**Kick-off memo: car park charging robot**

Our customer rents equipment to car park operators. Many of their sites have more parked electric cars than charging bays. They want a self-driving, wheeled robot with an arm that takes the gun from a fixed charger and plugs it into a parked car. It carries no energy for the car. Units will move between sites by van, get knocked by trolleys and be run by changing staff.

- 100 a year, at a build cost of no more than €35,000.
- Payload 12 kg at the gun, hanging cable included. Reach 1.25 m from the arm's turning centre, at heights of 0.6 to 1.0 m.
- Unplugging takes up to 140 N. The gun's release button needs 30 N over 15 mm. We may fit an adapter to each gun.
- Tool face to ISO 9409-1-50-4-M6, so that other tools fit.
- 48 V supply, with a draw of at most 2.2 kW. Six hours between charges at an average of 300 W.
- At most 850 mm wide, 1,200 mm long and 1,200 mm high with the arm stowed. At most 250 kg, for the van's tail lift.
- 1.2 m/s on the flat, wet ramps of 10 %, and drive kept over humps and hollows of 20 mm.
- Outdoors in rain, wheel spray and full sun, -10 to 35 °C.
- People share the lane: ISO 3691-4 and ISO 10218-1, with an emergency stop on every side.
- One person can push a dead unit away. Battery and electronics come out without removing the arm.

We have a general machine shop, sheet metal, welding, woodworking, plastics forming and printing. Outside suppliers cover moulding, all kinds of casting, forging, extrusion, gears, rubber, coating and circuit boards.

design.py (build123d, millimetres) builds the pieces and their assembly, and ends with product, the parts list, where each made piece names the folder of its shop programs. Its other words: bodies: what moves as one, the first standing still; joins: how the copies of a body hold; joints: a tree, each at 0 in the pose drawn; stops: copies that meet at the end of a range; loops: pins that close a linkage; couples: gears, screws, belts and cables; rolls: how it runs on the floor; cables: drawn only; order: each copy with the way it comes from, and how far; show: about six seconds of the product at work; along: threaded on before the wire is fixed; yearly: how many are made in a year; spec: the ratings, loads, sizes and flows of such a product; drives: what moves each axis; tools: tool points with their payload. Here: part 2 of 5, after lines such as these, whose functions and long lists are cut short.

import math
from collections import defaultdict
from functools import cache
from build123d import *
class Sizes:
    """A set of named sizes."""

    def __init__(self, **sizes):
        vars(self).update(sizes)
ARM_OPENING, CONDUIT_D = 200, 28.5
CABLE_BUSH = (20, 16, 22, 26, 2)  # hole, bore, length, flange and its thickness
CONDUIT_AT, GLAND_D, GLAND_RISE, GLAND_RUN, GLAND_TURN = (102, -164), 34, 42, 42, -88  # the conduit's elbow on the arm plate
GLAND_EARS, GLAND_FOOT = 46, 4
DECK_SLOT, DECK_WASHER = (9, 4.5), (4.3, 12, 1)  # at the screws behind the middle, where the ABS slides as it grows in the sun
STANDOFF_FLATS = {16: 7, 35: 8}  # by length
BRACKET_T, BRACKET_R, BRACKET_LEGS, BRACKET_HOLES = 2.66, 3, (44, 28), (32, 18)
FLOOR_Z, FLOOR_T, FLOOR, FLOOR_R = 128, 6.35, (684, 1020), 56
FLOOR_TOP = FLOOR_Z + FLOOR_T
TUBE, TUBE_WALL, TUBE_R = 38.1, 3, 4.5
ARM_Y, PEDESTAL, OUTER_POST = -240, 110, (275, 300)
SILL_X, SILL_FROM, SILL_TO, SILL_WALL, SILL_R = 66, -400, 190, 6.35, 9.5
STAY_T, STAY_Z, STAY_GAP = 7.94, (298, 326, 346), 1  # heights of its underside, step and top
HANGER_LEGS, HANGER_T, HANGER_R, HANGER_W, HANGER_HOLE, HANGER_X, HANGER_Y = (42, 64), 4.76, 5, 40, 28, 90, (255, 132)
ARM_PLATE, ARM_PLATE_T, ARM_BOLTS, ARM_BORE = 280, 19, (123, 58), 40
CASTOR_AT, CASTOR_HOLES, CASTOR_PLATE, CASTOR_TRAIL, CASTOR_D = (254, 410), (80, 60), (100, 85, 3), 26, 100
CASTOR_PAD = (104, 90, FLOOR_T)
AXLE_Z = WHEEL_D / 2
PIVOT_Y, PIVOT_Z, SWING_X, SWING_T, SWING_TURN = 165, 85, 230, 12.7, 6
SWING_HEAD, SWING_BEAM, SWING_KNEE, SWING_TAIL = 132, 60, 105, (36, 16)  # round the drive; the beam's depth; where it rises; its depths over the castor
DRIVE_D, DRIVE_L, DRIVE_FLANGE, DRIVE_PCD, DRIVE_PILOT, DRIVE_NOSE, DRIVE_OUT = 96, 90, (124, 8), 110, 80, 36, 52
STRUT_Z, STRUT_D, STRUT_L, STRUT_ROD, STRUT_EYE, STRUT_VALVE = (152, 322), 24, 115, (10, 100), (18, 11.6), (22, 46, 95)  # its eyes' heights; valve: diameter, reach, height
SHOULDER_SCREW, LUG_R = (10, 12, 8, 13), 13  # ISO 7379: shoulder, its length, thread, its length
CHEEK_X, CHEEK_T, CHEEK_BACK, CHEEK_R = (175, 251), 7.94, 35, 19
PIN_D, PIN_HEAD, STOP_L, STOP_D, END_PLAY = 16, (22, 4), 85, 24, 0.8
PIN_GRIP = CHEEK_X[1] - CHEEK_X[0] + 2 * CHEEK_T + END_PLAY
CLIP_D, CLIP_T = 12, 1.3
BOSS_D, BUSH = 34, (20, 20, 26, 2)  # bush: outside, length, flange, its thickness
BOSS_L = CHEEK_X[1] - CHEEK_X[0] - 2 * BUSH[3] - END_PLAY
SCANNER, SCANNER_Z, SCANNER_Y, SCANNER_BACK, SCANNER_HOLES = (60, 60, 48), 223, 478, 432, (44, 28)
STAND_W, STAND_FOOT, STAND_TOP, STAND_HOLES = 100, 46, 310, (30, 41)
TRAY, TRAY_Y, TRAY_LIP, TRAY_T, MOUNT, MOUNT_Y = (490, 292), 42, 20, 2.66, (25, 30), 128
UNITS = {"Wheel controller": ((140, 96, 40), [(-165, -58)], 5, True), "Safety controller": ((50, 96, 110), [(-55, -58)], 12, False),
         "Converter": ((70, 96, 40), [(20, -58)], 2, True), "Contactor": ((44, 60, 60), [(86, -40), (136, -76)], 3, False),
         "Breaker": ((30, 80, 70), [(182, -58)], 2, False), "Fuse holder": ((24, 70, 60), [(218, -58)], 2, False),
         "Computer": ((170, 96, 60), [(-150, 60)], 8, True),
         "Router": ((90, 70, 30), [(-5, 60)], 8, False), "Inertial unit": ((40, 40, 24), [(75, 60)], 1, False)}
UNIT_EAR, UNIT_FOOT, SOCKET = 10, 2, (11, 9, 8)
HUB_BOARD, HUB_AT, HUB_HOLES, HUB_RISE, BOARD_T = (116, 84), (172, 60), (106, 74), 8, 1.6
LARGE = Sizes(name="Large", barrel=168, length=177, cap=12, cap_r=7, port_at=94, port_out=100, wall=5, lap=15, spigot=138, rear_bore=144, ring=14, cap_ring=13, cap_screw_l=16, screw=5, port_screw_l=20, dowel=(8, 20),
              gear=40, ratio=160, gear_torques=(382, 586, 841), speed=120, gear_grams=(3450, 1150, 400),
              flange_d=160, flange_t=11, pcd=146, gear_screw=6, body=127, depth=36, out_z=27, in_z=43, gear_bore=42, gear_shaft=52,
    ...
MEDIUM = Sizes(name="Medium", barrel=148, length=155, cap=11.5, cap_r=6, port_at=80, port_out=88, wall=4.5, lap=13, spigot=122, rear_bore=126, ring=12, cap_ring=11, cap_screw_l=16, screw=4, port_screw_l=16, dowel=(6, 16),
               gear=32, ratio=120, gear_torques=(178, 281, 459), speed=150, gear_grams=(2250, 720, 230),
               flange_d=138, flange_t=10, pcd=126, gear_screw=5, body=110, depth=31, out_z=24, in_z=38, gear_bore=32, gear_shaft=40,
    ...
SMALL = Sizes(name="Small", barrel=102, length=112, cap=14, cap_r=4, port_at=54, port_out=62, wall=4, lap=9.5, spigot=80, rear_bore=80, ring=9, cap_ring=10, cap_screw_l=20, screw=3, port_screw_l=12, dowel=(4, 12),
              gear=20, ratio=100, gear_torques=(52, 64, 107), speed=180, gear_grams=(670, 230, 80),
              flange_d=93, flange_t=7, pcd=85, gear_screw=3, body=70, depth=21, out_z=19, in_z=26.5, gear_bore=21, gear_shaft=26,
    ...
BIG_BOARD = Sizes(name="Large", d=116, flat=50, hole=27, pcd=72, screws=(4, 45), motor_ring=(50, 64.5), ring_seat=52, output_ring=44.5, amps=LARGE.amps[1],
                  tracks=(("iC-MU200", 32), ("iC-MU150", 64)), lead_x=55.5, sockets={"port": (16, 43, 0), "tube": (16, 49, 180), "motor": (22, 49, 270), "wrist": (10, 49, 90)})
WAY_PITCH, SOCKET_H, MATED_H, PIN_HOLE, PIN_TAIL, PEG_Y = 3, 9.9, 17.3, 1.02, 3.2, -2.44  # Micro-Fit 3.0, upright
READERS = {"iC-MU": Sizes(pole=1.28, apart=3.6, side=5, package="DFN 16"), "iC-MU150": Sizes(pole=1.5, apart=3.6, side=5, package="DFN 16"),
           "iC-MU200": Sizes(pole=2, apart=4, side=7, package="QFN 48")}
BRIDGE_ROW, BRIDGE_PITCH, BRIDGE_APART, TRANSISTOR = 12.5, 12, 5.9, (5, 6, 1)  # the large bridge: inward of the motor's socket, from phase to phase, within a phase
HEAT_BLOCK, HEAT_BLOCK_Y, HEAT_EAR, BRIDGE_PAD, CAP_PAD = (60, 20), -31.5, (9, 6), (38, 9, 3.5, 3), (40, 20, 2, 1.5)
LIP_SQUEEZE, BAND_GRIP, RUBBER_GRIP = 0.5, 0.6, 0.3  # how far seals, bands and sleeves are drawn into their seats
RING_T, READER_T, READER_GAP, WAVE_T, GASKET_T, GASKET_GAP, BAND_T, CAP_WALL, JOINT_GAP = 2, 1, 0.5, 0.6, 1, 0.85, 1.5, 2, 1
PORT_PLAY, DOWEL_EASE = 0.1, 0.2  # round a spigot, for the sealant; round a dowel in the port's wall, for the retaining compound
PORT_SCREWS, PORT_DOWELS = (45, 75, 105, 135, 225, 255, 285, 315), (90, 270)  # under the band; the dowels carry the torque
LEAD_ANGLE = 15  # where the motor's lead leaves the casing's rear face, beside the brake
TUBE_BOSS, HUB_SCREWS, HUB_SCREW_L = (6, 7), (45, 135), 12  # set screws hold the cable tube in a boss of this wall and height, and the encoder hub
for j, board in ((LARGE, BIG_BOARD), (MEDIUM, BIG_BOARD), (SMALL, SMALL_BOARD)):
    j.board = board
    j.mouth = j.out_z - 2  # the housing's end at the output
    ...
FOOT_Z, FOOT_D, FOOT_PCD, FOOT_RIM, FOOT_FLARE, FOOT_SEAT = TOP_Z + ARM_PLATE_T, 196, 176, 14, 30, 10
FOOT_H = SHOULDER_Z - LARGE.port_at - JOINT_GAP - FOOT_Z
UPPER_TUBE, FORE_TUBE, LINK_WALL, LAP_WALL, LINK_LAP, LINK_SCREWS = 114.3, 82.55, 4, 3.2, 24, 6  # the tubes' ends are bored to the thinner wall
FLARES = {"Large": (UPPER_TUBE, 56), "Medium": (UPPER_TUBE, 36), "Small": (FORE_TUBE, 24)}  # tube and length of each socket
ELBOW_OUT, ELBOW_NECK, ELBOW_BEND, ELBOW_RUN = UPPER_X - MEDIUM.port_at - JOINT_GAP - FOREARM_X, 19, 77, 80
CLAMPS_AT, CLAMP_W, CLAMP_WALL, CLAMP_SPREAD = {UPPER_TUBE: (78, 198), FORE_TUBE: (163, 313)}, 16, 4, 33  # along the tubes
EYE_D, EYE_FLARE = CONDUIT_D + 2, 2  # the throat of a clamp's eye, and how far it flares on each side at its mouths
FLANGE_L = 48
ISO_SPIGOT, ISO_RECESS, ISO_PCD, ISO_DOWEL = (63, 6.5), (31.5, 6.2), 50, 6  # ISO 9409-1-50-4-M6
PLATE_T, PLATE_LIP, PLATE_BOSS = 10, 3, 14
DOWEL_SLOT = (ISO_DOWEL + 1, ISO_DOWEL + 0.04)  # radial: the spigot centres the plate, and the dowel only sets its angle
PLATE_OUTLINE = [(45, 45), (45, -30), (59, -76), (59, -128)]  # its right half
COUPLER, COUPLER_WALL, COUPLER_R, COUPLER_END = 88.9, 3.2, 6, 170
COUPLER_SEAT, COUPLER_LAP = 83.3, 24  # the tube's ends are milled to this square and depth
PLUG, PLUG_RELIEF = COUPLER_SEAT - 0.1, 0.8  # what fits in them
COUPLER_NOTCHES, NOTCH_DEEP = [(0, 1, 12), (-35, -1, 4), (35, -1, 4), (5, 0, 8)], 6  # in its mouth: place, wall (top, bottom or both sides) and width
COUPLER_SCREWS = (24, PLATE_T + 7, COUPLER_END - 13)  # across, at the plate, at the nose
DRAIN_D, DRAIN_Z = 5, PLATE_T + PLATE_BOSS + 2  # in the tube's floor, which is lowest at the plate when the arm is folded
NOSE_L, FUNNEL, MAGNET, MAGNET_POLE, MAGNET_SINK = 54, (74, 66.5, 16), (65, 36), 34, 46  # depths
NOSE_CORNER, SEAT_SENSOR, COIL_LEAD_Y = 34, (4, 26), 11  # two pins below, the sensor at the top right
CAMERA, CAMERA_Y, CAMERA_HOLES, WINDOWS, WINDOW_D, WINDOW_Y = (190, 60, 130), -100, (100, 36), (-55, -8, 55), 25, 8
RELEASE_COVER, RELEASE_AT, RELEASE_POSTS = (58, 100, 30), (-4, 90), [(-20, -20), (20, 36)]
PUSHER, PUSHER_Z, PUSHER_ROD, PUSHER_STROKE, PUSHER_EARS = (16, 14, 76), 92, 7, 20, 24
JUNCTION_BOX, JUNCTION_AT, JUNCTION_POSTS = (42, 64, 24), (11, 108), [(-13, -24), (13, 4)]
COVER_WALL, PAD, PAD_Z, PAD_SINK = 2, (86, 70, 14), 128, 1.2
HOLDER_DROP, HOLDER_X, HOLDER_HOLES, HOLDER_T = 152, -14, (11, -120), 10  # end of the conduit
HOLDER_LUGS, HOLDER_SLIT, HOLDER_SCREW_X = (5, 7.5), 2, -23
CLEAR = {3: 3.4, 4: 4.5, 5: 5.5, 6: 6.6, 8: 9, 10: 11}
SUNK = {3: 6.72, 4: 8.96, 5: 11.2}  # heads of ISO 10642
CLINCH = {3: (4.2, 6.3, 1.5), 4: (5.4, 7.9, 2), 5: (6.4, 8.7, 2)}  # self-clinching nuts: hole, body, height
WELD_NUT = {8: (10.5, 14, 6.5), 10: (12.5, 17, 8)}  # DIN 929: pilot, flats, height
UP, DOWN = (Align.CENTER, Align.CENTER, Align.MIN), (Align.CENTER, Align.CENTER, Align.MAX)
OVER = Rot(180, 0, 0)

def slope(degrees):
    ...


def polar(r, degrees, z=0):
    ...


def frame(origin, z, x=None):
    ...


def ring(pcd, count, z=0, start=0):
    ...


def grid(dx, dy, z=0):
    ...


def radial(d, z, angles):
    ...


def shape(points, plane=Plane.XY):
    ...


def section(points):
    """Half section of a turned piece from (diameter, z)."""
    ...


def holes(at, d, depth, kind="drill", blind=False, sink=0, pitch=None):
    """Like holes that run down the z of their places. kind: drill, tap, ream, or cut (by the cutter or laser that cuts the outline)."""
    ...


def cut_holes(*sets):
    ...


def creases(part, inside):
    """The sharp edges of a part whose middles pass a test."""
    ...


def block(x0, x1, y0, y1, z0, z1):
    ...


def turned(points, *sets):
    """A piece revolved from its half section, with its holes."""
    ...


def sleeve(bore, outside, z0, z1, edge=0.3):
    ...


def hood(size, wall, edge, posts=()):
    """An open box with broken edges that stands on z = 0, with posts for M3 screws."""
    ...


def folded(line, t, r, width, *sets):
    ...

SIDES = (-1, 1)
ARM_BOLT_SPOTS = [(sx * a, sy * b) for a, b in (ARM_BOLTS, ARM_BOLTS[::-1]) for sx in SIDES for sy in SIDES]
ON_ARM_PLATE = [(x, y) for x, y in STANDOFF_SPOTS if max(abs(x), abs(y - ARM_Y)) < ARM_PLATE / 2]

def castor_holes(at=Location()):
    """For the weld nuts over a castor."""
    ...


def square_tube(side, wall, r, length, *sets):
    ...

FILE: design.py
def stay_holes():
    """For the upper eye of a rocker's strut."""
    return holes([Pos(CASTOR_AT[1] - OUTER_POST[1] - TUBE / 2, STRUT_Z[1], STAY_T)], SHOULDER_SCREW[2], STAY_T, "tap")


def lug_holes():
    return holes([Pos(0, 0, STAY_T)], SHOULDER_SCREW[2], STAY_T, "tap")


@cache
def make_strut_lug():
    foot = FLOOR_TOP - STRUT_Z[0]
    with BuildPart() as lug:
        extrude(shape([(-LUG_R, foot), (LUG_R, foot), (LUG_R, LUG_R, 10), (-LUG_R, LUG_R, 10)]), STAY_T)
        cut_holes(lug_holes())
    return lug.part


def plate(size, r, *sets):
    with BuildPart() as piece:
        with BuildSketch():
            RectangleRounded(size[0], size[1], r)
        extrude(amount=size[2])
        cut_holes(*sets)
    return piece.part


HANGER_LINE = [(HANGER_LEGS[0], HANGER_T / 2), (HANGER_T / 2, HANGER_T / 2), (HANGER_T / 2, HANGER_LEGS[1])]


def hanger_holes():
    return [holes([Pos(HANGER_HOLE, 0, HANGER_T)], CLEAR[6], HANGER_T)]


@cache
def make_hanger():
    return folded(HANGER_LINE, HANGER_T, HANGER_R, HANGER_W, *hanger_holes())


def foot_dowels(z):
    return ring(FOOT_PCD, 2, z)


GLAND_SCREWS = [(CONDUIT_AT[0] + s * GLAND_EARS / 2, CONDUIT_AT[1]) for s in SIDES]


def arm_plate_holes():
    def on(spots, y0=0):
        return [Pos(x, y - y0, ARM_PLATE_T) for x, y in spots]
    return [holes(on(ARM_BOLT_SPOTS), CLEAR[10], ARM_PLATE_T), holes(ring(FOOT_PCD, 4, ARM_PLATE_T, 45), 8, ARM_PLATE_T, "tap"),
            holes(foot_dowels(ARM_PLATE_T), 8, ARM_PLATE_T, "ream"), holes(on(ON_ARM_PLATE + GLAND_SCREWS, ARM_Y), 4, 8, "tap", True),
            holes(on([(0, 0)]), ARM_BORE, ARM_PLATE_T, "cut"), holes(on([CONDUIT_AT], ARM_Y), CABLE_BUSH[0], ARM_PLATE_T, "cut")]


@cache
def make_arm_plate():
    return plate((ARM_PLATE, ARM_PLATE, ARM_PLATE_T), 20, *arm_plate_holes())


def cheek_holes():
    return [holes([Pos(x, 0, CHEEK_T) for x in (0, STOP_L)], PIN_D, CHEEK_T, "ream")]


@cache
def make_cheek():
    high = FLOOR_Z - PIVOT_Z
    with BuildPart() as cheek:
        extrude(shape([(-CHEEK_BACK, high), (-CHEEK_BACK, 10, 5), (-15, -CHEEK_R, 15), (STOP_L + CHEEK_R, -CHEEK_R, 15), (STOP_L + CHEEK_R, high)]), CHEEK_T)
        cut_holes(*cheek_holes())
    return cheek.part


SWING_AXLE = Pos(-PIVOT_Y, AXLE_Z - PIVOT_Z)


def drive_screws(z):
    """The brake's lever lies between two of them."""
    return ring(DRIVE_PCD, 6, z, 30)


def swing_arm_holes():
    return [holes([Pos(0, 0, SWING_T)], BOSS_D + 0.4, SWING_T, "cut"), holes([SWING_AXLE * Pos(0, 0, SWING_T)], DRIVE_PILOT + 0.4, SWING_T, "cut"),
            holes([SWING_AXLE * at for at in drive_screws(SWING_T)], 6, SWING_T, "tap")]


@cache
def make_swing_arm():
    """Its tail rises through the floor and lies on the castor's pad."""
    half, seat = SWING_BEAM / 2, FLOOR_TOP - PIVOT_Z
    near, far = [CASTOR_AT[1] - PIVOT_Y + s * (CASTOR_PAD[1] / 2 + 5) - 5 * (s > 0) for s in SIDES]
    with BuildPart() as arm:
        with BuildSketch() as outline:
            add(shape([(-PIVOT_Y, -half), (SWING_KNEE + 5, -half, 20), (near, seat), (far, seat), (far, seat + SWING_TAIL[1], 8),
                       (near - half, seat + SWING_TAIL[0], 30), (SWING_KNEE, half, 10), (-PIVOT_Y, half)]))
            with Locations(SWING_AXLE):
                Circle(SWING_HEAD / 2)
            fillet([v for v in outline.vertices() if v.X < 0 and abs(abs(v.Y) - half) < 0.01], half)
            SlotArc(CenterArc((0, 0), STOP_L, -SWING_TURN, 2 * SWING_TURN), STOP_D + 0.4, mode=Mode.SUBTRACT)
        extrude(amount=SWING_T)
        cut_holes(*swing_arm_holes())
    return arm.part


@cache
def make_castor_pad():
    return plate(CASTOR_PAD, 5, castor_holes())


BOSS_SECTION = sleeve(BUSH[0], BOSS_D, 0, BOSS_L, 0.5)
PIN_SECTION = [(0, 0), (PIN_HEAD[0], 0, -0.5), (PIN_HEAD[0], PIN_HEAD[1]), (PIN_D - 0.04, PIN_HEAD[1]), (PIN_D - 0.04, PIN_HEAD[1] + PIN_GRIP + 5, -1), (0, PIN_HEAD[1] + PIN_GRIP + 5)]
PIN_GROOVE = (CLIP_D, PIN_HEAD[1] + PIN_GRIP, CLIP_T + 0.05)


@cache
def make_pivot_boss():
    return turned(BOSS_SECTION)


@cache
def make_pivot_pin():
    d, z, wide = PIN_GROOVE
    with BuildPart() as pin:
        revolve(section(PIN_SECTION), Axis.Z)
        revolve(section(sleeve(d, 2 * PIN_D, z, z + wide, 0)), Axis.Z, mode=Mode.SUBTRACT)
    return pin.part


STAND_LINE = [(STAND_FOOT, BRACKET_T / 2), (-BRACKET_T / 2, BRACKET_T / 2), (-BRACKET_T / 2, STAND_TOP - FLOOR_TOP)]
TRAY_LINE = [(-TRAY[1] / 2, TRAY_LIP), (-TRAY[1] / 2, TRAY_T / 2), (TRAY[1] / 2, TRAY_T / 2), (TRAY[1] / 2, TRAY_LIP)]
ON_TRAY = Rot(0, 0, -90)  # the tray lies across the robot


def scanner_screws():
    return [frame((-BRACKET_T, 0, SCANNER_Z + SCANNER[2] / 2 - FLOOR_TOP), (-1, 0, 0), (0, 1, 0)) * at for at in grid(*SCANNER_HOLES)]


def stand_holes():
    lead = frame((-BRACKET_T, 0, SCANNER_Z + SCANNER[2] / 2 - FLOOR_TOP), (-1, 0, 0))
    return [holes([Pos(STAND_HOLES[0], s * STAND_HOLES[1], BRACKET_T) for s in SIDES], CLEAR[6], BRACKET_T, "cut"),
            holes(scanner_screws(), CLEAR[4], BRACKET_T, "cut"), holes([lead], 14, BRACKET_T, "cut")]


@cache
def make_scanner_stand():
    return folded(STAND_LINE, BRACKET_T, BRACKET_R, STAND_W, *stand_holes())


def unit_screws(name):
    """A unit's screws lie in its ears, at opposite corners."""
    w, l, _ = UNITS[name][0]
    return [Pos(s * (w / 2 - 8), s * (l + UNIT_EAR) / 2, UNIT_FOOT) for s in SIDES]


def tray_holes():
    units = [ON_TRAY * Pos(x, y, TRAY_T - UNIT_FOOT) * at for name in UNITS for x, y in UNITS[name][1] for at in unit_screws(name)]
    return [holes([ON_TRAY * at for at in grid(2 * SILL_X, 2 * MOUNT_Y, TRAY_T)], CLEAR[6], TRAY_T), holes(units, CLINCH[4][0], TRAY_T),
            holes([ON_TRAY * Pos(*HUB_AT) * at for at in grid(*HUB_HOLES, TRAY_T)], CLINCH[3][0], TRAY_T)]


@cache
def make_tray():
    return folded(TRAY_LINE, TRAY_T, BRACKET_R, TRAY[0], *tray_holes())


@cache
def make_interface_board():
    return plate((*HUB_BOARD, BOARD_T), 3, holes(grid(*HUB_HOLES, BOARD_T), 3.2, BOARD_T))


# ================================================================ Joint modules, in three sizes
def port_frame(j):
    """On the face of a housing's port, z into it."""
    return frame((j.port_out, 0, j.port_z), (-1, 0, 0), (0, 0, 1))


def port_screw_places(j):
    """About a port's face; the heads lie just under the band."""
    return radial(j.band_d - 0.6, j.lap / 2, PORT_SCREWS)


def port_dowel_places(j):
    return radial(j.band_d - 0.6, j.lap / 2, PORT_DOWELS)


def port_holes(j, at=Location()):
    """For the screws and the dowels. A dowel is pressed into the spigot alone: its hole in the port is eased, so that pieces from different jigs go together."""
    wall = (j.band_d - j.spigot) / 2
    return [holes([at * p for p in port_screw_places(j)], CLEAR[j.screw], wall, sink=SUNK[j.screw]), holes([at * p for p in port_dowel_places(j)], j.dowel[0] + DOWEL_EASE, wall)]


def port_cut(j):
    """What is machined at a port: the seat for the output flange and the rebate for the band."""
    seat = [(0, -5), (j.spigot + 2, -5), (j.spigot + 2, 0), (j.spigot + PORT_PLAY, 0, -0.5), (j.spigot + PORT_PLAY, j.lap), (0, j.lap)]
    rebate = [(j.band_d - 0.6, -5), (j.barrel + 20, -5), (j.barrel + 20, j.lap), (j.band_d, j.lap), (j.band_d, 0.3), (j.band_d - 0.6, 0)]
    return turned(seat) + turned(rebate)


def housing_outside(j, stock=0):
    """Barrel and port, blended."""
    with BuildPart() as body:
        with Locations((0, 0, j.rear - 20)):
            Cylinder(j.barrel / 2, j.length + 40, align=UP, rotation=(0, 0, 180))
        with Locations(port_frame(j) * Pos(0, 0, -20)):
            Cylinder(j.port_d / 2, j.port_out + 20, align=UP)
        fillet(creases(body.part, lambda p: j.rear < p.Z < j.mouth and p.X < j.port_out), j.wall + 1)
        add(block(-j.barrel, j.port_out + stock, -j.barrel, j.barrel, j.rear - stock, j.mouth + stock), mode=Mode.INTERSECT)
    return body.part


def housing_room(j, stock=0, past=1):
    """The cored inside: two rings carry the module and the cap, and the port opens into the barrel."""
    inner, neck, step = j.barrel - 2 * j.wall, j.casing_d + 1, -j.casing_t - j.ring
    seat = [(j.flange_d + 0.05 - 2 * stock, j.mouth + past), (j.flange_d + 0.05 - 2 * stock, stock - j.casing_t, 1.5 * stock), (neck - 2 * stock, stock - j.casing_t)]
    with BuildPart() as room:
        revolve(section([(0, j.mouth + past), *seat, (neck - 2 * stock, step), (inner, step, 3), (inner, j.rear + j.cap_ring, 3),
                         (j.rear_bore - 2 * stock, j.rear + j.cap_ring), (j.rear_bore - 2 * stock, j.rear - past), (0, j.rear - past)]), Axis.Z)
        with BuildPart():
            wide, floor = j.port_d - 2 * j.wall, j.lap + j.wall + 1
            add(turned([(0, floor), (wide, floor, 3), (wide, j.port_out), (0, j.port_out)]).moved(port_frame(j)))
            add(turned([(0, 0), (j.spigot - 10, 0), (j.spigot - 10, floor + 5), (0, floor + 5)]).moved(port_frame(j)))
            add(block(0, j.barrel, -j.barrel, j.barrel, j.rear + j.cap_ring + 2, step - 2), mode=Mode.INTERSECT)
    return room.part


def housing_holes(j):
    return [holes(ring(j.pcd, 12, -j.casing_t), j.gear_screw, j.ring, "tap"),
            holes([at * OVER for at in ring(j.cap_pcd, 4, j.rear, 45)], 3, j.cap_screw_l + 1 - j.cap, "tap", True), *port_holes(j, port_frame(j))]


@cache
def make_housing(j):
    with BuildPart() as casting:
        add(housing_outside(j))
        add(housing_room(j), mode=Mode.SUBTRACT)
        add(port_cut(j).moved(port_frame(j)), mode=Mode.SUBTRACT)
        cut_holes(holes([Pos(0, 0, j.mouth)], j.seal_d, 3, "cut", True), *housing_holes(j))
    return casting.part


def cap_section(j):
    """The cap's rim lies on z = 0, and its spigot points up."""
    high, inner = j.cap - GASKET_GAP, j.rear_bore - 3
    return [(0, -high), (j.barrel, -high, j.cap_r), (j.barrel, 0, -0.3), (j.rear_bore - 0.1, 0), (j.rear_bore - 0.1, 2.5, -0.3),
            (inner, 2.5), (inner, CAP_WALL - high, 1), (0, CAP_WALL - high)]


def cap_holes(j):
    return [holes([at * OVER for at in ring(j.cap_pcd, 4, GASKET_GAP - j.cap, 45)], CLEAR[3], j.cap - GASKET_GAP, sink=SUNK[3])]


@cache
def make_cap(j):
    return turned(cap_section(j), *cap_holes(j))


@cache
def make_gasket(j):
    return turned(sleeve(j.rear_bore, j.barrel - 0.5, 0, GASKET_T, 0), holes(ring(j.cap_pcd, 4, GASKET_T, 45), CLEAR[3], GASKET_T))


@cache
def make_band(j):
    """A slit ring that is sprung over the port's screws, and grips its rebate."""
    with BuildPart() as band:
        revolve(section(sleeve(j.band_d - BAND_GRIP, j.port_d - BAND_GRIP, 0.2, j.lap - 0.2, 0)), Axis.Z)
        Box(j.barrel, 0.8, 3 * j.lap, align=(Align.MIN, Align.CENTER, Align.CENTER), mode=Mode.SUBTRACT)
    return band.part


def casing_section(j):
    outside, lip = j.bearing[1], j.bearing_top + 0.2  # the bearing floats under this lip, on its wave washer
    bore, coils = j.stator + 0.05, j.stator - 2 * j.rim + 2
    top = [(j.body + 0.05, 0, -0.5)] + ([(j.body + 0.05, -j.depth - 0.5), (bore, -j.depth - 0.5, -0.5)] if j.body > j.stator else [])
    waist = [(j.stator + 7, -j.depth - 7), (j.casing_d, -j.depth - 2)] if j.body > j.stator else []
    return [*top, (bore, j.stack_z), (coils, j.stack_z), (coils, j.coil_floor), (outside - 3, j.coil_floor), (outside - 3, lip),
            (outside + 0.02, lip), (outside + 0.02, j.casing_end, -0.3), (j.stator + 7, j.casing_end, -1), *waist, (j.casing_d, -j.casing_t),
            (j.flange_d, -j.casing_t, -0.5), (j.flange_d, 0, -0.3)]


def brake_screws(j, z):
    return [at * OVER for at in ring(j.brake_pcd, 3, z)]


def casing_holes(j):
    floor = j.coil_floor - j.casing_end
    return Sizes(gear=holes([at * OVER for at in ring(j.pcd, 12, -j.casing_t)], CLEAR[j.gear_screw], j.casing_t),
                 brake=holes(brake_screws(j, j.casing_end), j.brake_screw, floor, "tap"),
                 lead=holes([Pos(polar(j.lead_r, LEAD_ANGLE, j.casing_end)) * OVER], j.lead_d + 2, floor + j.coil / 2 + 1, blind=True))


@cache
def make_casing(j):
    sets = casing_holes(j)
    d, deep = sets.lead.d, sets.lead.depth
    with BuildPart() as casing:
        revolve(section(casing_section(j)), Axis.Z)
        cut_holes(sets.gear, sets.brake)
        add(turned([(0, -deep), (d, d / 2 * slope(20) - deep), (d, 1), (0, 1)]).moved(sets.lead.at[0]), mode=Mode.SUBTRACT)  # it ends in the drill's point
    return casing.part


def shaft_section(j, stock=0):
    """stock: what the lathe leaves on the bearing's seat for the grinder."""
    d, _, wide = j.bearing
    top, rotor_top, hub = 2.5 - j.in_z, j.hub_end + j.stack + 4, j.rotor_bore - 0.03
    seat_end, tail = j.bearing_top - wide, j.encoder_top - j.encoder_l + 4.5
    return [(j.shaft_bore, -j.in_z), (j.in_d + 0.03, -j.in_z), (j.in_d + 0.03, top, -0.3), (j.rotor_bore + 4, top, -0.3), (j.rotor_bore + 4, rotor_top),
            (hub, rotor_top), (hub, j.hub_end, -0.3), (d + 2, j.hub_end), (d + 2, j.bearing_top), (d + 0.012 + stock, j.bearing_top), (d + 0.012 + stock, seat_end),
            (d - 0.1, seat_end - 0.5), (d - 0.1, j.encoder_top), (j.flats - 0.1, j.encoder_top), (j.flats - 0.1, tail, -0.3), (j.shaft_bore, tail)]


def shaft_holes(j):
    return [holes(ring(j.in_pcd, 6, -j.in_z), CLEAR[j.in_screw], j.hub)]


@cache
def make_rotor_shaft(j):
    with BuildPart() as shaft:
        revolve(section(shaft_section(j)), Axis.Z)
        cut_holes(*shaft_holes(j))
        with Locations(*[(0, s * (j.flats / 2 + 2), j.casing_end) for s in SIDES]):  # two flats drive the brake's disc
            Box(j.flats, 4, j.casing_end - j.encoder_top + 0.01, align=DOWN, mode=Mode.SUBTRACT)
    return shaft.part


def hub_section(j):
    outer, end, seat = j.board.motor_ring[1], j.ring_z + RING_T, j.tube_bearing[1] + 0.03
    recess, bore, pilot, tip = j.board.output_ring + 1.5, j.flats - 0.06, j.board.ring_seat - 0.04, end - RING_T / 2
    return [(bore, j.encoder_top, -0.3), (outer, j.encoder_top, -0.3), (outer, end), (pilot, end), (pilot, tip, -0.2), (recess, tip),
            (recess, end + 0.5), (seat, end + 0.5, -0.2), (seat, end + 4), (bore, end + 4)]


def hub_screws(j, d):
    return radial(d, j.encoder_top - (j.encoder_l - 4.5) / 2, HUB_SCREWS)


def hub_holes(j):
    outer = j.board.motor_ring[1]
    return [holes(hub_screws(j, outer), 3, (outer - j.flats) / 2, "tap")]


@cache
def make_encoder_hub(j):
    return turned(hub_section(j), *hub_holes(j))


def tube_section(j):
    """It has no collar, so that it comes out at the rear with the encoder hub."""
    return sleeve(j.tube_bore, j.tube_bearing[0] - 0.02, j.ring_z, j.flange_top + TUBE_BOSS[1])


@cache
def make_cable_tube(j):
    return turned(tube_section(j))


def flange_section(j):
    low, top, bore, boss = j.out_z - 0.7, j.flange_top, j.tube_bearing[0] + 0.03, j.tube_bearing[0] + 2 * TUBE_BOSS[0]
    return [(bore, j.out_z + 1.6, -0.4), (j.gear_shaft + 2, j.out_z + 1.6), (j.gear_shaft + 2, j.out_z), (j.out_d + 0.05, j.out_z), (j.out_d + 0.05, low),
            (j.spigot, low, -0.3), (j.spigot, top, -1), (boss, top), (boss, top + TUBE_BOSS[1], -0.5), (bore, top + TUBE_BOSS[1], -0.4)]


def flange_holes(j):
    level, wall = j.face + j.lap / 2, (j.band_d - j.spigot) / 2
    return Sizes(seats=holes(ring(j.out_pcd, 12, j.flange_top), j.counterbore, j.flange_top - j.out_z - j.web, "cut", True),
                 gear=holes(ring(j.out_pcd, 12, j.out_z + j.web), CLEAR[j.gear_screw], j.web),
                 port=holes(radial(j.spigot, level, PORT_SCREWS), j.screw, j.port_screw_l - wall + 2, "tap", True),
                 dowels=holes(radial(j.spigot, level, PORT_DOWELS), j.dowel[0], j.dowel[1] - wall + 3.5, "ream", True),
                 tube=holes(radial(j.tube_bearing[0] + 2 * TUBE_BOSS[0], j.flange_top + TUBE_BOSS[1] / 2, [15]), 3, TUBE_BOSS[0], "tap"))


@cache
def make_output_flange(j):
    return turned(flange_section(j), *vars(flange_holes(j)).values())


def board_screws(b, z=0):
    return ring(b.pcd, b.screws[0], z, b.screws[1])


def socket_turn(b, name):
    """The latches look inward; only the motor's looks outward, away from the bridge."""
    return b.sockets[name][2] + (90 if name == "motor" else -90)


def socket_place(b, name):
    """On the board's top."""
    _, r, angle = b.sockets[name]
    return Pos(polar(r, angle, BOARD_T)) * Rot(0, 0, socket_turn(b, name))

def socket_pins(ways):
    """Its pins, row by row, and then its two pegs."""
    half = (ways / 2 - 1) * WAY_PITCH / 2
    return [Pos(k * WAY_PITCH - half, row * WAY_PITCH / 2) for row in (1, -1) for k in range(ways // 2)] + [Pos(s * (half + WAY_PITCH), PEG_Y) for s in SIDES]


def motor_pins(b):
    """The wired pins in both rows of the motor's socket: thermistor, three like phases, brake. Pins that are left over stay empty, at both ends."""
    columns = b.sockets["motor"][0] // 2
    empty = (columns - 2) % 3 // 2
    return [range(row * columns + empty, (row + 1) * columns - empty) for row in (0, 1)]


def reader_places(b):
    """One chip over the output's ring, and one over the motor's, each midway between its two tracks."""
    return [Pos(polar(pairs * READERS[chip].pole / math.pi - READERS[chip].apart / 2, angle)) * Rot(0, 0, angle - 90) for (chip, pairs), angle in zip(b.tracks, (180, 0))]


BRIDGE_AT = Pos(0, BRIDGE_ROW - BIG_BOARD.sockets["motor"][1], BOARD_T)
HEAT_BLOCK_AT, HEAT_BLOCK_H = Pos(0, HEAT_BLOCK_Y, BOARD_T + BRIDGE_PAD[3]), round(LARGE.headroom - BRIDGE_PAD[3] - CAP_PAD[3], 1)


def transistor_places():
    """About the middle of the large bridge."""
    return [Pos(k * BRIDGE_PITCH + s * BRIDGE_APART / 2, 0) for k in (-1, 0, 1) for s in SIDES]


def heat_block_holes():
    """It stands on two of the board's screws, so that the cap's push goes into their spacers."""
    return holes([Pos(0, -HEAT_BLOCK_Y) * at for at in board_screws(BIG_BOARD, HEAT_EAR[1])[2:]], CLEAR[3], HEAT_EAR[1])


@cache
def make_heat_block():
    (long, wide), (ear, high) = HEAT_BLOCK, HEAT_EAR
    with BuildPart() as piece:
        Box(long, wide, high, align=UP)
        Box(long - 2 * ear, wide, HEAT_BLOCK_H, align=UP)
        cut_holes(heat_block_holes())
    return piece.part


@cache
def make_drive_board(b):
    with BuildPart() as board:
        with BuildSketch():
            Circle(b.d / 2)
            with Locations((b.flat, 0)):  # the cables pass this flat
                Rectangle(b.d, b.d, align=(Align.MIN, Align.CENTER), mode=Mode.SUBTRACT)
            Circle(b.hole / 2, mode=Mode.SUBTRACT)
        extrude(amount=BOARD_T)
        pins = [socket_place(b, name) * at for name, (ways, _, _) in b.sockets.items() for at in socket_pins(ways)]
        cut_holes(holes(board_screws(b, BOARD_T), 3.2, BOARD_T), holes(pins, PIN_HOLE, BOARD_T))
    return board.part


# ================================================================ Foot and links
def port_section(j, z):
    """A turned port whose face looks up at z, from the outside in."""
    return [(j.port_d, z - j.lap), (j.band_d, z - j.lap), (j.band_d, z, -0.3), (j.spigot + PORT_PLAY, z, -0.5), (j.spigot + PORT_PLAY, z - j.lap)]


FOOT_SECTION = [(FOOT_D - 42, 0), (FOOT_D, 0, -0.5), (FOOT_D, FOOT_RIM, 3), (LARGE.port_d, FOOT_FLARE, 12), *port_section(LARGE, FOOT_H),
                (LARGE.spigot - 8, FOOT_H - LARGE.lap), (LARGE.spigot - 8, FOOT_H - LARGE.lap - 6), (LARGE.spigot + 6, FOOT_H - LARGE.lap - 13), (LARGE.spigot + 6, 8)]
FOOT_PORT = Pos(0, 0, FOOT_H) * OVER * Rot(0, 0, 90)


def foot_holes():
    port, port_dowels = port_holes(LARGE, FOOT_PORT)
    return Sizes(seats=holes(ring(FOOT_PCD, 4, FOOT_FLARE + 4, 45), 14.3, FOOT_FLARE + 4 - FOOT_SEAT, "cut", True), bolts=holes(ring(FOOT_PCD, 4, FOOT_SEAT, 45), CLEAR[8], FOOT_SEAT),
                 dowel=holes([foot_dowels(0)[0] * OVER], 8.03, 9, "ream", True), eased=holes([foot_dowels(0)[1] * OVER], 8.3, 11, blind=True),  # so that the two pins can't bind
                 port=port, port_dowels=port_dowels)


@cache
def make_foot():
    return turned(FOOT_SECTION, *vars(foot_holes()).values())


def socket_section(j):
    """A link's end: its spigot stands in a port above z = 0, and it flares down to the tube."""
    tube, flare = FLARES[j.name]
    seat = tube - 2 * LAP_WALL - 0.15
    bore, mouth, drop = seat - 12, j.spigot - 4 * j.screw, (j.port_d - tube) * 0.75
    inside = [(bore, -drop - 6), (mouth, -4), (mouth, j.lap - 0.3, -0.5)] if mouth > bore + 4 else [(min(bore, mouth), j.lap - 0.3, -0.5)]
    return [(inside[0][0], -flare - LINK_LAP, -0.5), (seat, -flare - LINK_LAP, -1), (seat, -flare), (tube, -flare), (tube, -4 - drop, 1.5 * drop), (j.port_d, -4, 3),
            (j.port_d, 0, -0.3), (j.spigot, 0), (j.spigot, j.lap - 0.3, -1), *inside[::-1]]


def link_screws(d, z):
    return radial(d, z, [30 + 360 * k / LINK_SCREWS for k in range(LINK_SCREWS)])


def socket_holes(j):
    tube, flare = FLARES[j.name]
    points = socket_section(j)
    wall = (j.spigot - points[9][0]) / 2 + 0.5
    return [holes(radial(j.spigot, j.lap / 2, PORT_SCREWS), j.screw, wall, "tap"), holes(radial(j.spigot, j.lap / 2, PORT_DOWELS), j.dowel[0], wall, "ream"),
            holes(link_screws(points[1][0], -flare - LINK_LAP / 2), 4, (points[1][0] - points[0][0]) / 2, "tap")]


@cache
def make_socket(j):
    return turned(socket_section(j), *socket_holes(j))


def link_tube_screws(d, length):
    return [at for z in (LINK_LAP / 2, length - LINK_LAP / 2) for at in link_screws(d - 0.6, z)]


def clamp_screws(d, z):
    """The conduit's clamps sit on a tube's +x side."""
    return radial(d, z, (-CLAMP_SPREAD, CLAMP_SPREAD))


def link_tube_holes(d, length):
    return [holes(link_tube_screws(d, length), CLEAR[4], LAP_WALL, sink=SUNK[4]),
            holes([at for z in CLAMPS_AT[d] for at in clamp_screws(d, z)], 3, LINK_WALL, "tap")]


def link_tube_section(d, length):
    bore, seat, deep = d - 2 * LINK_WALL, d - 2 * LAP_WALL, LINK_LAP + 1
    return [(seat, 0, -0.5), (d, 0), (d, length), (seat, length, -0.5), (seat, length - deep), (bore, length - deep - 1), (bore, deep + 1), (seat, deep)]


@cache
def make_link_tube(d, length):
    return turned(link_tube_section(d, length), *link_tube_holes(d, length))


def bend_of(first, last):
    """The elbow's quarter turn between two diameters."""
    rows = []
    for k in range(7):
        part = k / 6
        arm = ELBOW_BEND + (ELBOW_OUT - ELBOW_NECK - ELBOW_BEND) * part * part * (3 - 2 * part)
        plane = Pos(ELBOW_BEND, 0, ELBOW_NECK) * Rot(0, 90 * part, 0) * Pos(-arm, 0)
        rows.append(Wire.make_circle((first + (last - first) * part * part * (3 - 2 * part)) / 2).moved(plane))
    return Solid.make_loft(rows)


ELBOW_END = frame((ELBOW_RUN, 0, ELBOW_OUT), (1, 0, 0), (0, 0, -1))  # z along the forearm
ELBOW_SEAT = FORE_TUBE - 2 * LAP_WALL - 0.15
ELBOW_BORE = ELBOW_SEAT - 12


def elbow_outside(stock=0):
    j = MEDIUM
    with BuildPart() as body:
        with Locations((0, 0, -stock)):
            Cylinder(j.port_d / 2, ELBOW_NECK + stock, align=UP)
        add(bend_of(j.port_d, FORE_TUBE))
        with Locations(ELBOW_END * Pos(0, 0, ELBOW_BEND - ELBOW_RUN)):
            Cylinder(FORE_TUBE / 2, ELBOW_RUN - ELBOW_BEND + LINK_LAP + stock, align=UP)
    return body.part


def elbow_room(past=1):
    j = MEDIUM
    with BuildPart() as room:
        with Locations((0, 0, -past)):
            Cylinder(j.spigot / 2 - 5, ELBOW_NECK + past + 1, align=UP)
        add(bend_of(j.port_d - 2 * j.wall - 2, FORE_TUBE - 2 * j.wall - 2))
        with Locations(ELBOW_END * Pos(0, 0, -4)):
            Cylinder(ELBOW_BORE / 2, LINK_LAP + past + 4, align=UP)
    return room.part


def elbow_holes():
    return [*port_holes(MEDIUM), holes([ELBOW_END * at for at in link_screws(ELBOW_SEAT, LINK_LAP / 2)], 4, 6, "tap")]


@cache
def make_elbow():
    with BuildPart() as elbow:
        add(elbow_outside())
        add(elbow_room(), mode=Mode.SUBTRACT)
        add(port_cut(MEDIUM), mode=Mode.SUBTRACT)
        add(turned(sleeve(ELBOW_SEAT, FORE_TUBE + 10, 0, LINK_LAP + 5, 0)).moved(ELBOW_END), mode=Mode.SUBTRACT)
        cut_holes(*elbow_holes())
    return elbow.part


def clamp_rise(d):
    return d / 2 + CLAMP_WALL + 2 + CONDUIT_D / 2


@cache
def make_conduit_clamp(d):
    """A saddle on a link's tube, with an eye in which the conduit slides. The eye is flared both ways, so that no edge catches in the corrugations."""
    with BuildPart() as clamp:
        with BuildSketch():
            add(Face(Wire.make_circle(d / 2 + CLAMP_WALL)) & shape([(0, 0), (d, -d * slope(CLAMP_SPREAD + 10)), (d, d * slope(CLAMP_SPREAD + 10))]))
            with Locations((clamp_rise(d), 0)):
                Circle(EYE_D / 2 + CLAMP_WALL)
            with Locations((d / 2 + CLAMP_WALL, 0)):
                Rectangle(16, 24)
            Circle(d / 2, mode=Mode.SUBTRACT)
        extrude(amount=CLAMP_W / 2, both=True)
        with BuildSketch(Plane.XZ.shift_origin((clamp_rise(d), 0, 0))):
            with BuildLine():
                low, high = [(EYE_D / 2 + EYE_FLARE, s * CLAMP_W / 2) for s in SIDES]
                ThreePointArc(low, (EYE_D / 2, 0), high)
                Polyline(high, (0, CLAMP_W / 2), (0, -CLAMP_W / 2), low)
            make_face()
        revolve(axis=Axis((clamp_rise(d), 0, 0), (0, 0, 1)), mode=Mode.SUBTRACT)
        cut_holes(holes(clamp_screws(d + 2 * CLAMP_WALL - 1, 0), 3.6, CLAMP_WALL))
        with Locations(*clamp_screws(d + 2 * CLAMP_WALL - 1, 0)):
            Cylinder(3.4, 2, align=UP, mode=Mode.SUBTRACT)
    return clamp.part


TOOL_FLANGE_SECTION = [(0, -ISO_RECESS[1]), (ISO_RECESS[0] + 0.01, -ISO_RECESS[1]), (ISO_RECESS[0] + 0.01, 0, -1), (ISO_SPIGOT[0] - 0.02, 0, -1), (ISO_SPIGOT[0] - 0.02, -ISO_SPIGOT[1]),
                       (SMALL.port_d, -ISO_SPIGOT[1], -4), *[(p[0], -FLANGE_L - p[1], *p[2:]) for p in port_section(SMALL, 0)],
                       (SMALL.spigot - 4, SMALL.lap - FLANGE_L), (SMALL.spigot - 4, -14, 2), (0, -14)]
TOOL_PORT_Z = -25


def tool_flange_holes():
    port, port_dowels = port_holes(SMALL, Pos(0, 0, -FLANGE_L))
    return Sizes(screws=holes(ring(ISO_PCD, 4, 0, 45), 6, 8, "tap", True), dowel=holes([Pos(0, ISO_PCD / 2)], ISO_DOWEL, ISO_RECESS[1], "ream", True),
                 pilot=holes([Pos(0, ISO_PCD / 2)], ISO_DOWEL - 0.2, ISO_RECESS[1] + 0.8, blind=True),  # the drill goes on under the reamer
                 port=port, port_dowels=port_dowels, plug=holes(radial(SMALL.port_d, TOOL_PORT_Z, [0]), 8, 9, "tap", pitch=1))


@cache
def make_tool_flange():
    return turned(TOOL_FLANGE_SECTION, *vars(tool_flange_holes()).values())


# ================================================================ Tool
ON_TOP = frame((RELEASE_AT[0], COUPLER / 2, RELEASE_AT[1]), (0, 1, 0), (1, 0, 0))  # y points back
ON_RIGHT = frame((COUPLER / 2, JUNCTION_AT[0], JUNCTION_AT[1]), (1, 0, 0), (0, 1, 0))  # y points forward
ON_BOTTOM = frame((0, -COUPLER / 2, PAD_Z), (0, -1, 0), (1, 0, 0))
PUSHER_AT = frame((0, COUPLER / 2, PUSHER_Z), (0, 1, 0), (1, 0, 0))
PUSHER_SCREWS = [Pos(s * PUSHER_EARS / 2, 0) for s in SIDES]
COUPLER_LEADS, COUPLER_LEAD_D = [ON_TOP * Pos(-RELEASE_AT[0], 43), ON_RIGHT * Pos(6, -14)], 8  # under the two covers
PAD_SCREWS = [Pos(s * 28, -20) for s in SIDES]


def coupler_screws(width, z):
    """Countersunk screws on the left and the right of the coupler's tube."""
    return [frame((s * width / 2, y, z), (s, 0, 0)) for s in SIDES for y in (-COUPLER_SCREWS[0], COUPLER_SCREWS[0])]


def tool_plate_holes():
    top = PLATE_T + PLATE_BOSS
    holder = [Pos(HOLDER_X + s * HOLDER_HOLES[0], HOLDER_HOLES[1], PLATE_T) for s in SIDES]
    return Sizes(flange=holes(ring(ISO_PCD, 4, PLATE_T, 45), CLEAR[6], PLATE_T),
                 camera=holes([Pos(0, CAMERA_Y) * at for at in grid(*CAMERA_HOLES, PLATE_T)], CLEAR[5], PLATE_T + PLATE_LIP),
                 holder=holes(holder, 4, PLATE_T + PLATE_LIP, "tap"), tube=holes(coupler_screws(PLUG, COUPLER_SCREWS[1]), 4, 8, "tap", True),
                 well=holes([Pos(0, 0, top)], 64, PLATE_BOSS, "cut", True))


def dowel_slot():
    with BuildSketch() as slot:
        with Locations((0, ISO_PCD / 2)):
            SlotOverall(*DOWEL_SLOT, rotation=90)
    return slot.sketch.face()


@cache
def make_tool_plate():
    with BuildPart() as piece:
        extrude(shape([(x, y, 8) for x, y in PLATE_OUTLINE[::-1]] + [(-x, y, 8) for x, y in PLATE_OUTLINE], Plane.XY.offset(-PLATE_LIP)), PLATE_T + PLATE_LIP)
        with BuildSketch(Plane.XY.offset(PLATE_T)):
            RectangleRounded(PLUG, PLUG, 4)
        extrude(amount=PLATE_BOSS)
        cut_holes(holes([Pos(0, 0, -PLATE_LIP) * OVER], ISO_SPIGOT[0] + 0.03, PLATE_LIP, "cut", True), *vars(tool_plate_holes()).values())
        extrude(dowel_slot(), PLATE_T, dir=(0, 0, 1), mode=Mode.SUBTRACT)
    return piece.part


def coupler_holes():
    down = Pos(0, 0, -PLATE_T)
    small = [ON_TOP * Pos(*p) for p in RELEASE_POSTS] + [ON_RIGHT * Pos(*p) for p in JUNCTION_POSTS] + [PUSHER_AT * p for p in PUSHER_SCREWS]
    small += [ON_BOTTOM * p for p in PAD_SCREWS]
    return [holes([down * at for z in COUPLER_SCREWS[1:] for at in coupler_screws(COUPLER, z)], CLEAR[4], COUPLER_WALL, sink=SUNK[4]),
            holes([down * at for at in small], 3, COUPLER_WALL, "tap"), holes([down * at for at in COUPLER_LEADS], COUPLER_LEAD_D, COUPLER_WALL),
            holes([down * frame((0, -COUPLER / 2, DRAIN_Z), (0, -1, 0))], DRAIN_D, COUPLER_WALL)]


def coupler_notches():
    """Each crosses a wall of the tube's mouth."""
    wall = (COUPLER - COUPLER_WALL) / 2
    places = [(at, width) for along, side, width in COUPLER_NOTCHES for at in ([Pos(along, side * wall)] if side else [Pos(s * wall, along) * Rot(0, 0, 90) for s in SIDES])]
    return [shape([(-width / 2, -6), (width / 2, -6), (width / 2, 6), (-width / 2, 6)]).moved(at) for at, width in places]


@cache
def make_coupler_tube():
    length = COUPLER_END - PLATE_T
    with BuildPart() as tube:
        add(square_tube(COUPLER, COUPLER_WALL, COUPLER_R, length, *coupler_holes()))
        with BuildSketch(Plane.XY, Plane.XY.offset(length - COUPLER_LAP)):
            RectangleRounded(COUPLER_SEAT, COUPLER_SEAT, COUPLER_WALL)
        extrude(amount=COUPLER_LAP, mode=Mode.SUBTRACT)
        extrude([notch.moved(Pos(0, 0, length)) for notch in coupler_notches()], NOTCH_DEEP, dir=(0, 0, -1), mode=Mode.SUBTRACT)
    return tube.part


NOSE_FUNNEL = [(CLEAR[5], -NOSE_L), (CLEAR[5], -MAGNET_SINK), (MAGNET[0] + 0.1, -MAGNET_SINK), (MAGNET[0] + 0.1, -FUNNEL[2], -0.5), (FUNNEL[1], -FUNNEL[2]), (FUNNEL[0], 0, 1.5)]


def nose_holes():
    corner = Pos(NOSE_CORNER, NOSE_CORNER)
    return Sizes(pins=holes([Pos(s * NOSE_CORNER, -NOSE_CORNER) for s in SIDES], 6, 10, "ream", True), sensor=holes([corner], SEAT_SENSOR[0] + 0.1, NOSE_L / 2 + 2),
                 lead=holes([corner * Pos(0, 0, -NOSE_L) * OVER], 5, NOSE_L / 2, blind=True), coil=holes([Pos(0, COIL_LEAD_Y, -NOSE_L) * OVER], 5, NOSE_L - MAGNET_SINK),
                 tube=holes(coupler_screws(PLUG, COUPLER_SCREWS[2] - COUPLER_END), 4, 8, "tap", True))


@cache
def make_coupler_nose():
    with BuildPart() as nose:
        with BuildSketch():
            RectangleRounded(PLUG, PLUG, 4)
        extrude(amount=1 - COUPLER_LAP)
        with BuildSketch():
            RectangleRounded(PLUG - 2 * PLUG_RELIEF, PLUG - 2 * PLUG_RELIEF, 4)
        extrude(amount=-NOSE_L)
        revolve(section([(0, -NOSE_L), *NOSE_FUNNEL, (2 * PLUG, 0), (2 * PLUG, 1), (0, 1)]), Axis.Z, mode=Mode.SUBTRACT)
        cut_holes(*vars(nose_holes()).values())
    return nose.part


@cache
def make_release_cover():
    with BuildPart() as cover:
        add(hood(RELEASE_COVER, COVER_WALL, 1.5, RELEASE_POSTS))
        with Locations((-RELEASE_AT[0], -RELEASE_COVER[1] / 2)):  # the rod passes here
            Box(PUSHER_ROD + 2, 4 * COVER_WALL, PUSHER[1] - 2, align=UP, mode=Mode.SUBTRACT)
    return cover.part


@cache
def make_junction_box():
    with BuildPart() as box:
        add(hood(JUNCTION_BOX, COVER_WALL, 1.5, JUNCTION_POSTS))
        cut_holes(holes([frame((-JUNCTION_BOX[0] / 2, 12, 15), (-1, 0, 0))], 8, COVER_WALL),
                  holes([frame((2, -JUNCTION_BOX[1] / 2, 12), (0, -1, 0))], 5, COVER_WALL))
    return box.part


def pad_holes():
    return [holes([Pos(0, 0, PAD[2]) * at for at in PAD_SCREWS], 3.6, PAD[2], sink=SUNK[3] + 2 * PAD_SINK)]


@cache
def make_wear_pad():
    with BuildPart() as pad:
        extrude(shape([(-PAD[0] / 2, 0), (PAD[0] / 2, 0), (PAD[0] / 2, PAD[2], 6), (-PAD[0] / 2, PAD[2], 6)], Plane.XZ), PAD[1] / 2, both=True)
        cut_holes(*pad_holes())
    return pad.part


HOLDER_SCREW = frame((HOLDER_SCREW_X, -HOLDER_SLIT / 2 - HOLDER_LUGS[0], HOLDER_T / 2), (0, -1, 0))


@cache
def make_conduit_holder():
    """A slit eye under the tool plate, which a screw draws shut on the conduit's end."""
    across = sum(HOLDER_LUGS) + HOLDER_SLIT
    with BuildPart() as holder:
        with BuildSketch():
            Circle(CONDUIT_D / 2 + CLAMP_WALL)
            with Locations((0, (HOLDER_DROP + HOLDER_HOLES[1] + 7) / 2)):
                RectangleRounded(2 * HOLDER_HOLES[0] + 14, HOLDER_DROP + HOLDER_HOLES[1] + 7, 4)
            with Locations((HOLDER_SCREW_X + 3, (HOLDER_LUGS[1] - HOLDER_LUGS[0]) / 2)):
                RectangleRounded(16, across, 1)
            Circle(CONDUIT_D / 2 + 0.1, mode=Mode.SUBTRACT)
            Rectangle(2 * CONDUIT_D, HOLDER_SLIT, align=(Align.MAX, Align.CENTER), mode=Mode.SUBTRACT)
            with Locations(*[(s * HOLDER_HOLES[0], HOLDER_DROP + HOLDER_HOLES[1]) for s in SIDES]):
                Circle(CLEAR[4] / 2, mode=Mode.SUBTRACT)
        extrude(amount=HOLDER_T)
        cut_holes(holes([HOLDER_SCREW], 3.3, HOLDER_LUGS[0]), holes([HOLDER_SCREW], 2.3, across))
    return holder.part


# ================================================================ Standard parts
def with_socket(points, key, top, deep):
    with BuildPart() as screw:
        revolve(section(points), Axis.Z)
        with BuildSketch(Plane.XY.offset(top)):
            RegularPolygon(key / 2, 6, major_radius=False)
        extrude(amount=-deep, mode=Mode.SUBTRACT)
    return screw.part


@cache
def make_cap_screw(d, length):
    head, key = {3: (5.5, 2.5), 4: (7, 3), 5: (8.5, 4), 6: (10, 5), 8: (13, 6), 10: (16, 8)}[d]
    return with_socket([(0, -length), (d, -length, -0.1 * d), (d, 0), (head, 0), (head, d, -0.1 * d), (0, d)], key, d, 0.55 * d)


@cache
def make_countersunk_screw(d, length):
    return with_socket([(0, -length), (d, -length, -0.1 * d), (d, (d - SUNK[d]) / 2), (SUNK[d], 0), (0, 0)], {3: 2, 4: 2.5, 5: 3}[d], 0, 0.44 * d)


@cache
def make_button_screw(d, length):
    head = 1.9 * d if d < 6 else 1.75 * d
    return with_socket([(0, -length), (d, -length, -0.1 * d), (d, 0), (head, 0), (head, 0.15 * d), (1.3 * d, 0.55 * d, 0.6 * d), (0, 0.55 * d)],
                       {3: 2, 4: 2.5, 5: 3, 10: 6}[d], 0.55 * d, 0.3 * d)


@cache
def make_shoulder_screw():
    d, long, m, threaded = SHOULDER_SCREW
    return with_socket([(0, -long - threaded), (m, -long - threaded, -0.8), (m, -long), (d - 0.03, -long), (d - 0.03, 0), (16, 0), (16, 7, -0.8), (0, 7)], 5, 7, 4.2)


@cache
def make_tapping_screw(d, length):
    with BuildPart() as screw:
        revolve(section([(0, -length), (0.6, -length), (d, 0.8 * d - length), (d, 0), (5.5, 0), (5.5, 1.4), (3.6, 2.4), (0, 2.4)]), Axis.Z)
        with Locations(Pos(0, 0, 2.4), Pos(0, 0, 2.4) * Rot(0, 0, 90)):
            Box(3, 0.7, 1.5, align=DOWN, mode=Mode.SUBTRACT)
    return screw.part


def hexagon(flats, high, bore=0):
    with BuildPart() as piece:
        with BuildSketch():
            RegularPolygon(flats / 2, 6, major_radius=False)
            if bore:
                Circle(bore / 2, mode=Mode.SUBTRACT)
        extrude(amount=high)
    return piece.part


@cache
def make_weld_nut(d):
    pilot, flats, high = WELD_NUT[d]
    return hexagon(flats, high, d) + turned(sleeve(d, pilot, -1, 0, 0))


@cache
def make_lock_nut(d):
    flats, high, over = 1.75 * d, 0.8 * d, 1.25 * d
    return hexagon(flats, high, d) + turned(sleeve(d, flats - 0.8, high, over, 0))


@cache
def make_clinch_nut(d):
    hole, body, high = CLINCH[d]
    return turned([(d, -0.9), (hole, -0.9), (hole, 0), (body, 0), (body, high), (d, high)])


@cache
def make_dowel(d, length):
    return turned([(0, 0), (d, 0, -0.5), (d, length, -0.5), (0, length)])


@cache
def make_pull_dowel(d, length):
    """Its tapped end is on z = 0."""
    return turned([(0, -length), (d + 0.012, -length, -0.5), (d + 0.012, 0, -0.3), (0.6 * d, 0), (0.6 * d, -d), (0, -d)])


@cache
def make_set_screw(d, length):
    return with_socket([(0, -length), (d, -length, -0.12 * d), (d, 0), (0, 0)], d / 2, 0, 0.6 * d)


@cache
def make_standoff(length):
    with BuildPart() as standoff:
        add(hexagon(STANDOFF_FLATS[length], length))
        Cylinder(2, 6, align=DOWN)
        cut_holes(holes([Pos(0, 0, length)], 4, 9, blind=True))
    return standoff.part


@cache
def make_deck_washer():
    bore, outside, t = DECK_WASHER
    return turned(sleeve(bore, outside, 0, t, 0))


@cache
def make_spacer(length):
    return turned(sleeve(3.2, 6, 0, length, 0))


@cache
def make_clip():
    with BuildPart() as clip:
        with BuildSketch():
            Circle(11.7)
            Circle(CLIP_D / 2, mode=Mode.SUBTRACT)
            Rectangle(20, 10.5, align=(Align.MIN, Align.CENTER), mode=Mode.SUBTRACT)
        extrude(amount=CLIP_T)
    return clip.part


@cache
def make_bush():
    outside, length, flange, t = BUSH
    return turned([(PIN_D + 0.03, -t), (flange, -t), (flange, 0), (outside + 0.03, 0), (outside + 0.03, length - t, -0.4), (PIN_D + 0.03, length - t)])


@cache
def make_bearing_ring(size, outer):
    bore, outside, wide = size
    radial_room = outside - bore
    return turned(sleeve(bore + 0.34 * radial_room, outside, 0, wide, 0.2) if outer else sleeve(bore, bore + 0.32 * radial_room, 0, wide, 0.2))


@cache
def make_wave_washer(j):
    return turned(sleeve(j.bearing[1] - 4, j.bearing[1] - 0.5, 0, WAVE_T, 0))


@cache
def make_lip_seal(j):
    """A ring in the housing's mouth; its lip runs on the face of the next port."""
    d, outside, lip = j.seal_bore, j.seal_d + RUBBER_GRIP, JOINT_GAP + LIP_SQUEEZE
    return turned([(d + 0.4, -3), (outside, -3, -0.3), (outside, -0.5), (d + 3, -0.5), (d + 4, lip), (d + 2.5, lip), (d + 0.4, -0.5)])


# ================================================================ Bought units of the joints
@cache
def make_reducer_housing(j):
    return turned([(j.gear_shaft + 0.9, -j.depth), (j.body, -j.depth, -0.8), (j.body, 0), (j.flange_d, 0, -0.3), (j.flange_d, j.flange_t, -0.3), (j.body, j.flange_t),
                   (j.body, j.out_z - 1, -0.8), (j.out_d + 0.9, j.out_z - 1), (j.out_d + 0.9, 2), (j.gear_shaft + 0.9, 2)],
                  holes(ring(j.pcd, 12, j.flange_t), j.gear_screw + 0.5, j.flange_t))


def reducer_threads(j):
    return Sizes(output=holes(ring(j.out_pcd, 12, j.out_z), j.gear_screw, 2 * j.gear_screw, blind=True),
                 input=holes([at * OVER for at in ring(j.in_pcd, 6, -j.in_z)], j.in_screw, 5, blind=True))


@cache
def make_reducer_output(j):
    return turned(sleeve(j.gear_shaft + 0.9, j.out_d, 2.3, j.out_z), reducer_threads(j).output)


@cache
def make_reducer_input(j):
    return turned([(j.gear_bore, -j.in_z), (j.in_d, -j.in_z, -0.3), (j.in_d, -j.depth - 0.4), (j.gear_shaft, -j.depth - 0.4), (j.gear_shaft, j.out_z + 1, -0.5),
                   (j.gear_bore, j.out_z + 1)], reducer_threads(j).input)


@cache
def make_stator(j):
    with BuildPart() as stack:
        revolve(section(sleeve(j.gap_d, j.stator, 0, j.stack)), Axis.Z)
        with PolarLocations(j.gap_d / 2, j.slots):
            Box(2.4, 1.2, 2 * j.stack + 2, mode=Mode.SUBTRACT)  # slot mouths
    return stack.part


@cache
def make_winding(j):
    """The coil heads at one end of the stack."""
    outer, inner = j.stator - 2 * j.rim, j.gap_d + 2.6
    with BuildPart() as coils:
        revolve(section([(inner, 0), (outer, 0), (outer, j.coil, -0.3 * j.coil), (inner, j.coil, -0.3 * j.coil)]), Axis.Z)
        with Locations((0, 0, j.coil / 4)), PolarLocations((outer + inner) / 4, j.slots):
            Box((outer - inner) / 2 + 2, 1, j.coil, align=UP, mode=Mode.SUBTRACT)
    return coils.part


@cache
def make_rotor(j):
    outer = j.gap_d - 1.2
    with BuildPart() as rotor:
        revolve(section(sleeve(j.rotor_bore, outer, 0, j.stack + 4)), Axis.Z)
        with PolarLocations(outer / 2, j.poles):
            Box((outer - j.rotor_bore) / 2, 0.5, 2 * j.stack + 10, mode=Mode.SUBTRACT)  # between the magnets
    return rotor.part


def brake_threads(j):
    return holes([OVER * at for at in board_screws(j.board, j.brake[1])], 3, 7, blind=True)


@cache
def make_brake_body(j):
    """Coil, armature and back plate round the disc; its mounting face is z = 0."""
    outside, long = j.brake
    disc, bore = j.brake_pcd - 10, j.bearing[0] + 6
    return turned([(j.brake_bore, 0), (outside, 0, -0.3), (outside, -2), (outside - 1, -2), (outside - 1, -5), (outside, -5), (outside, -long, -0.5), (bore, -long),
                   (bore, -5), (disc + 1, -5), (disc + 1, -2), (j.brake_bore, -2)], holes(brake_screws(j, -long), CLEAR[j.brake_screw], long), brake_threads(j))


@cache
def make_brake_disc(j):
    hub, disc = j.bearing[0] + 5, j.brake_pcd - 10
    with BuildPart() as piece:
        revolve(section([(0, -2.1), (disc, -2.1), (disc, -4.9), (hub, -4.9), (hub, -j.brake[1]), (0, -j.brake[1])]), Axis.Z)
        with BuildSketch():
            Circle(j.bearing[0] / 2 - 0.02)
            Rectangle(2 * j.flats, j.flats + 0.06, mode=Mode.INTERSECT)
        extrude(amount=-j.brake[1], mode=Mode.SUBTRACT)
    return piece.part


@cache
def make_motor_ring(b):
    """A step in its steel back centres it on the hub."""
    (bore, outside), step = b.motor_ring, RING_T / 2 - 0.1
    return turned([(bore, 0), (outside, 0, -0.2), (outside, RING_T, -0.2), (b.ring_seat, RING_T, -0.2), (b.ring_seat, step), (bore, step)])


@cache
def make_output_ring(j):
    return turned(sleeve(j.tube_bearing[0] + 0.02, j.board.output_ring, 0, RING_T - 0.2, 0.2))


@cache
def make_encoder_reader(chip):
    half = READERS[chip].side / 2
    return block(-half, half, -half, half, -READER_T, 0)


@cache
def make_transistor():
    w, l, h = TRANSISTOR
    return block(-w / 2, w / 2, -l / 2, l / 2, 0, h)


@cache
def make_bridge_pad():
    """It is drawn as it lies over the transistors and on the copper between them."""
    return plate(BRIDGE_PAD[:3], 1) - [make_transistor().moved(at) for at in transistor_places()]


@cache
def make_cap_pad():
    return plate(CAP_PAD[:3], 1)


@cache
def make_board_socket(ways):
    long = ways / 2 * WAY_PITCH
    with BuildPart() as socket:
        with Locations((0, 0.3)):
            Box(long + 4, 7.4, SOCKET_H, align=UP)
        with Locations((0, 0, SOCKET_H)):
            Box(long, 6, 7, align=DOWN, mode=Mode.SUBTRACT)
        extrude(shape([(-3.4, SOCKET_H - 3), (-4.8, SOCKET_H - 3), (-3.4, SOCKET_H)], Plane.YZ), 0.7, both=True)  # the catch for the plug's latch
        with Locations(*socket_pins(ways)):
            Box(0.64, 0.64, PIN_TAIL, align=DOWN)
    return socket.part


@cache
def make_board_plug(ways):
    """It is drawn as it sits in its socket."""
    long = ways / 2 * WAY_PITCH
    latch = [(-4.1, 5.5), (-6, 5.5), (-6, MATED_H), (-5, MATED_H), (-5, 13), (-3, 13), (-3, 11.5), (-5, 11.5), (-5, SOCKET_H - 3.1), (-4.1, SOCKET_H - 3.1)]
    with BuildPart() as plug:
        with Locations((0, 0, SOCKET_H)):
            Box(long + 0.8, 8, MATED_H - SOCKET_H, align=UP)
            Box(long - 0.1, 5.9, 6.6, align=DOWN)
        extrude(shape(latch, Plane.YZ), 1.7, both=True)
    return plug.part
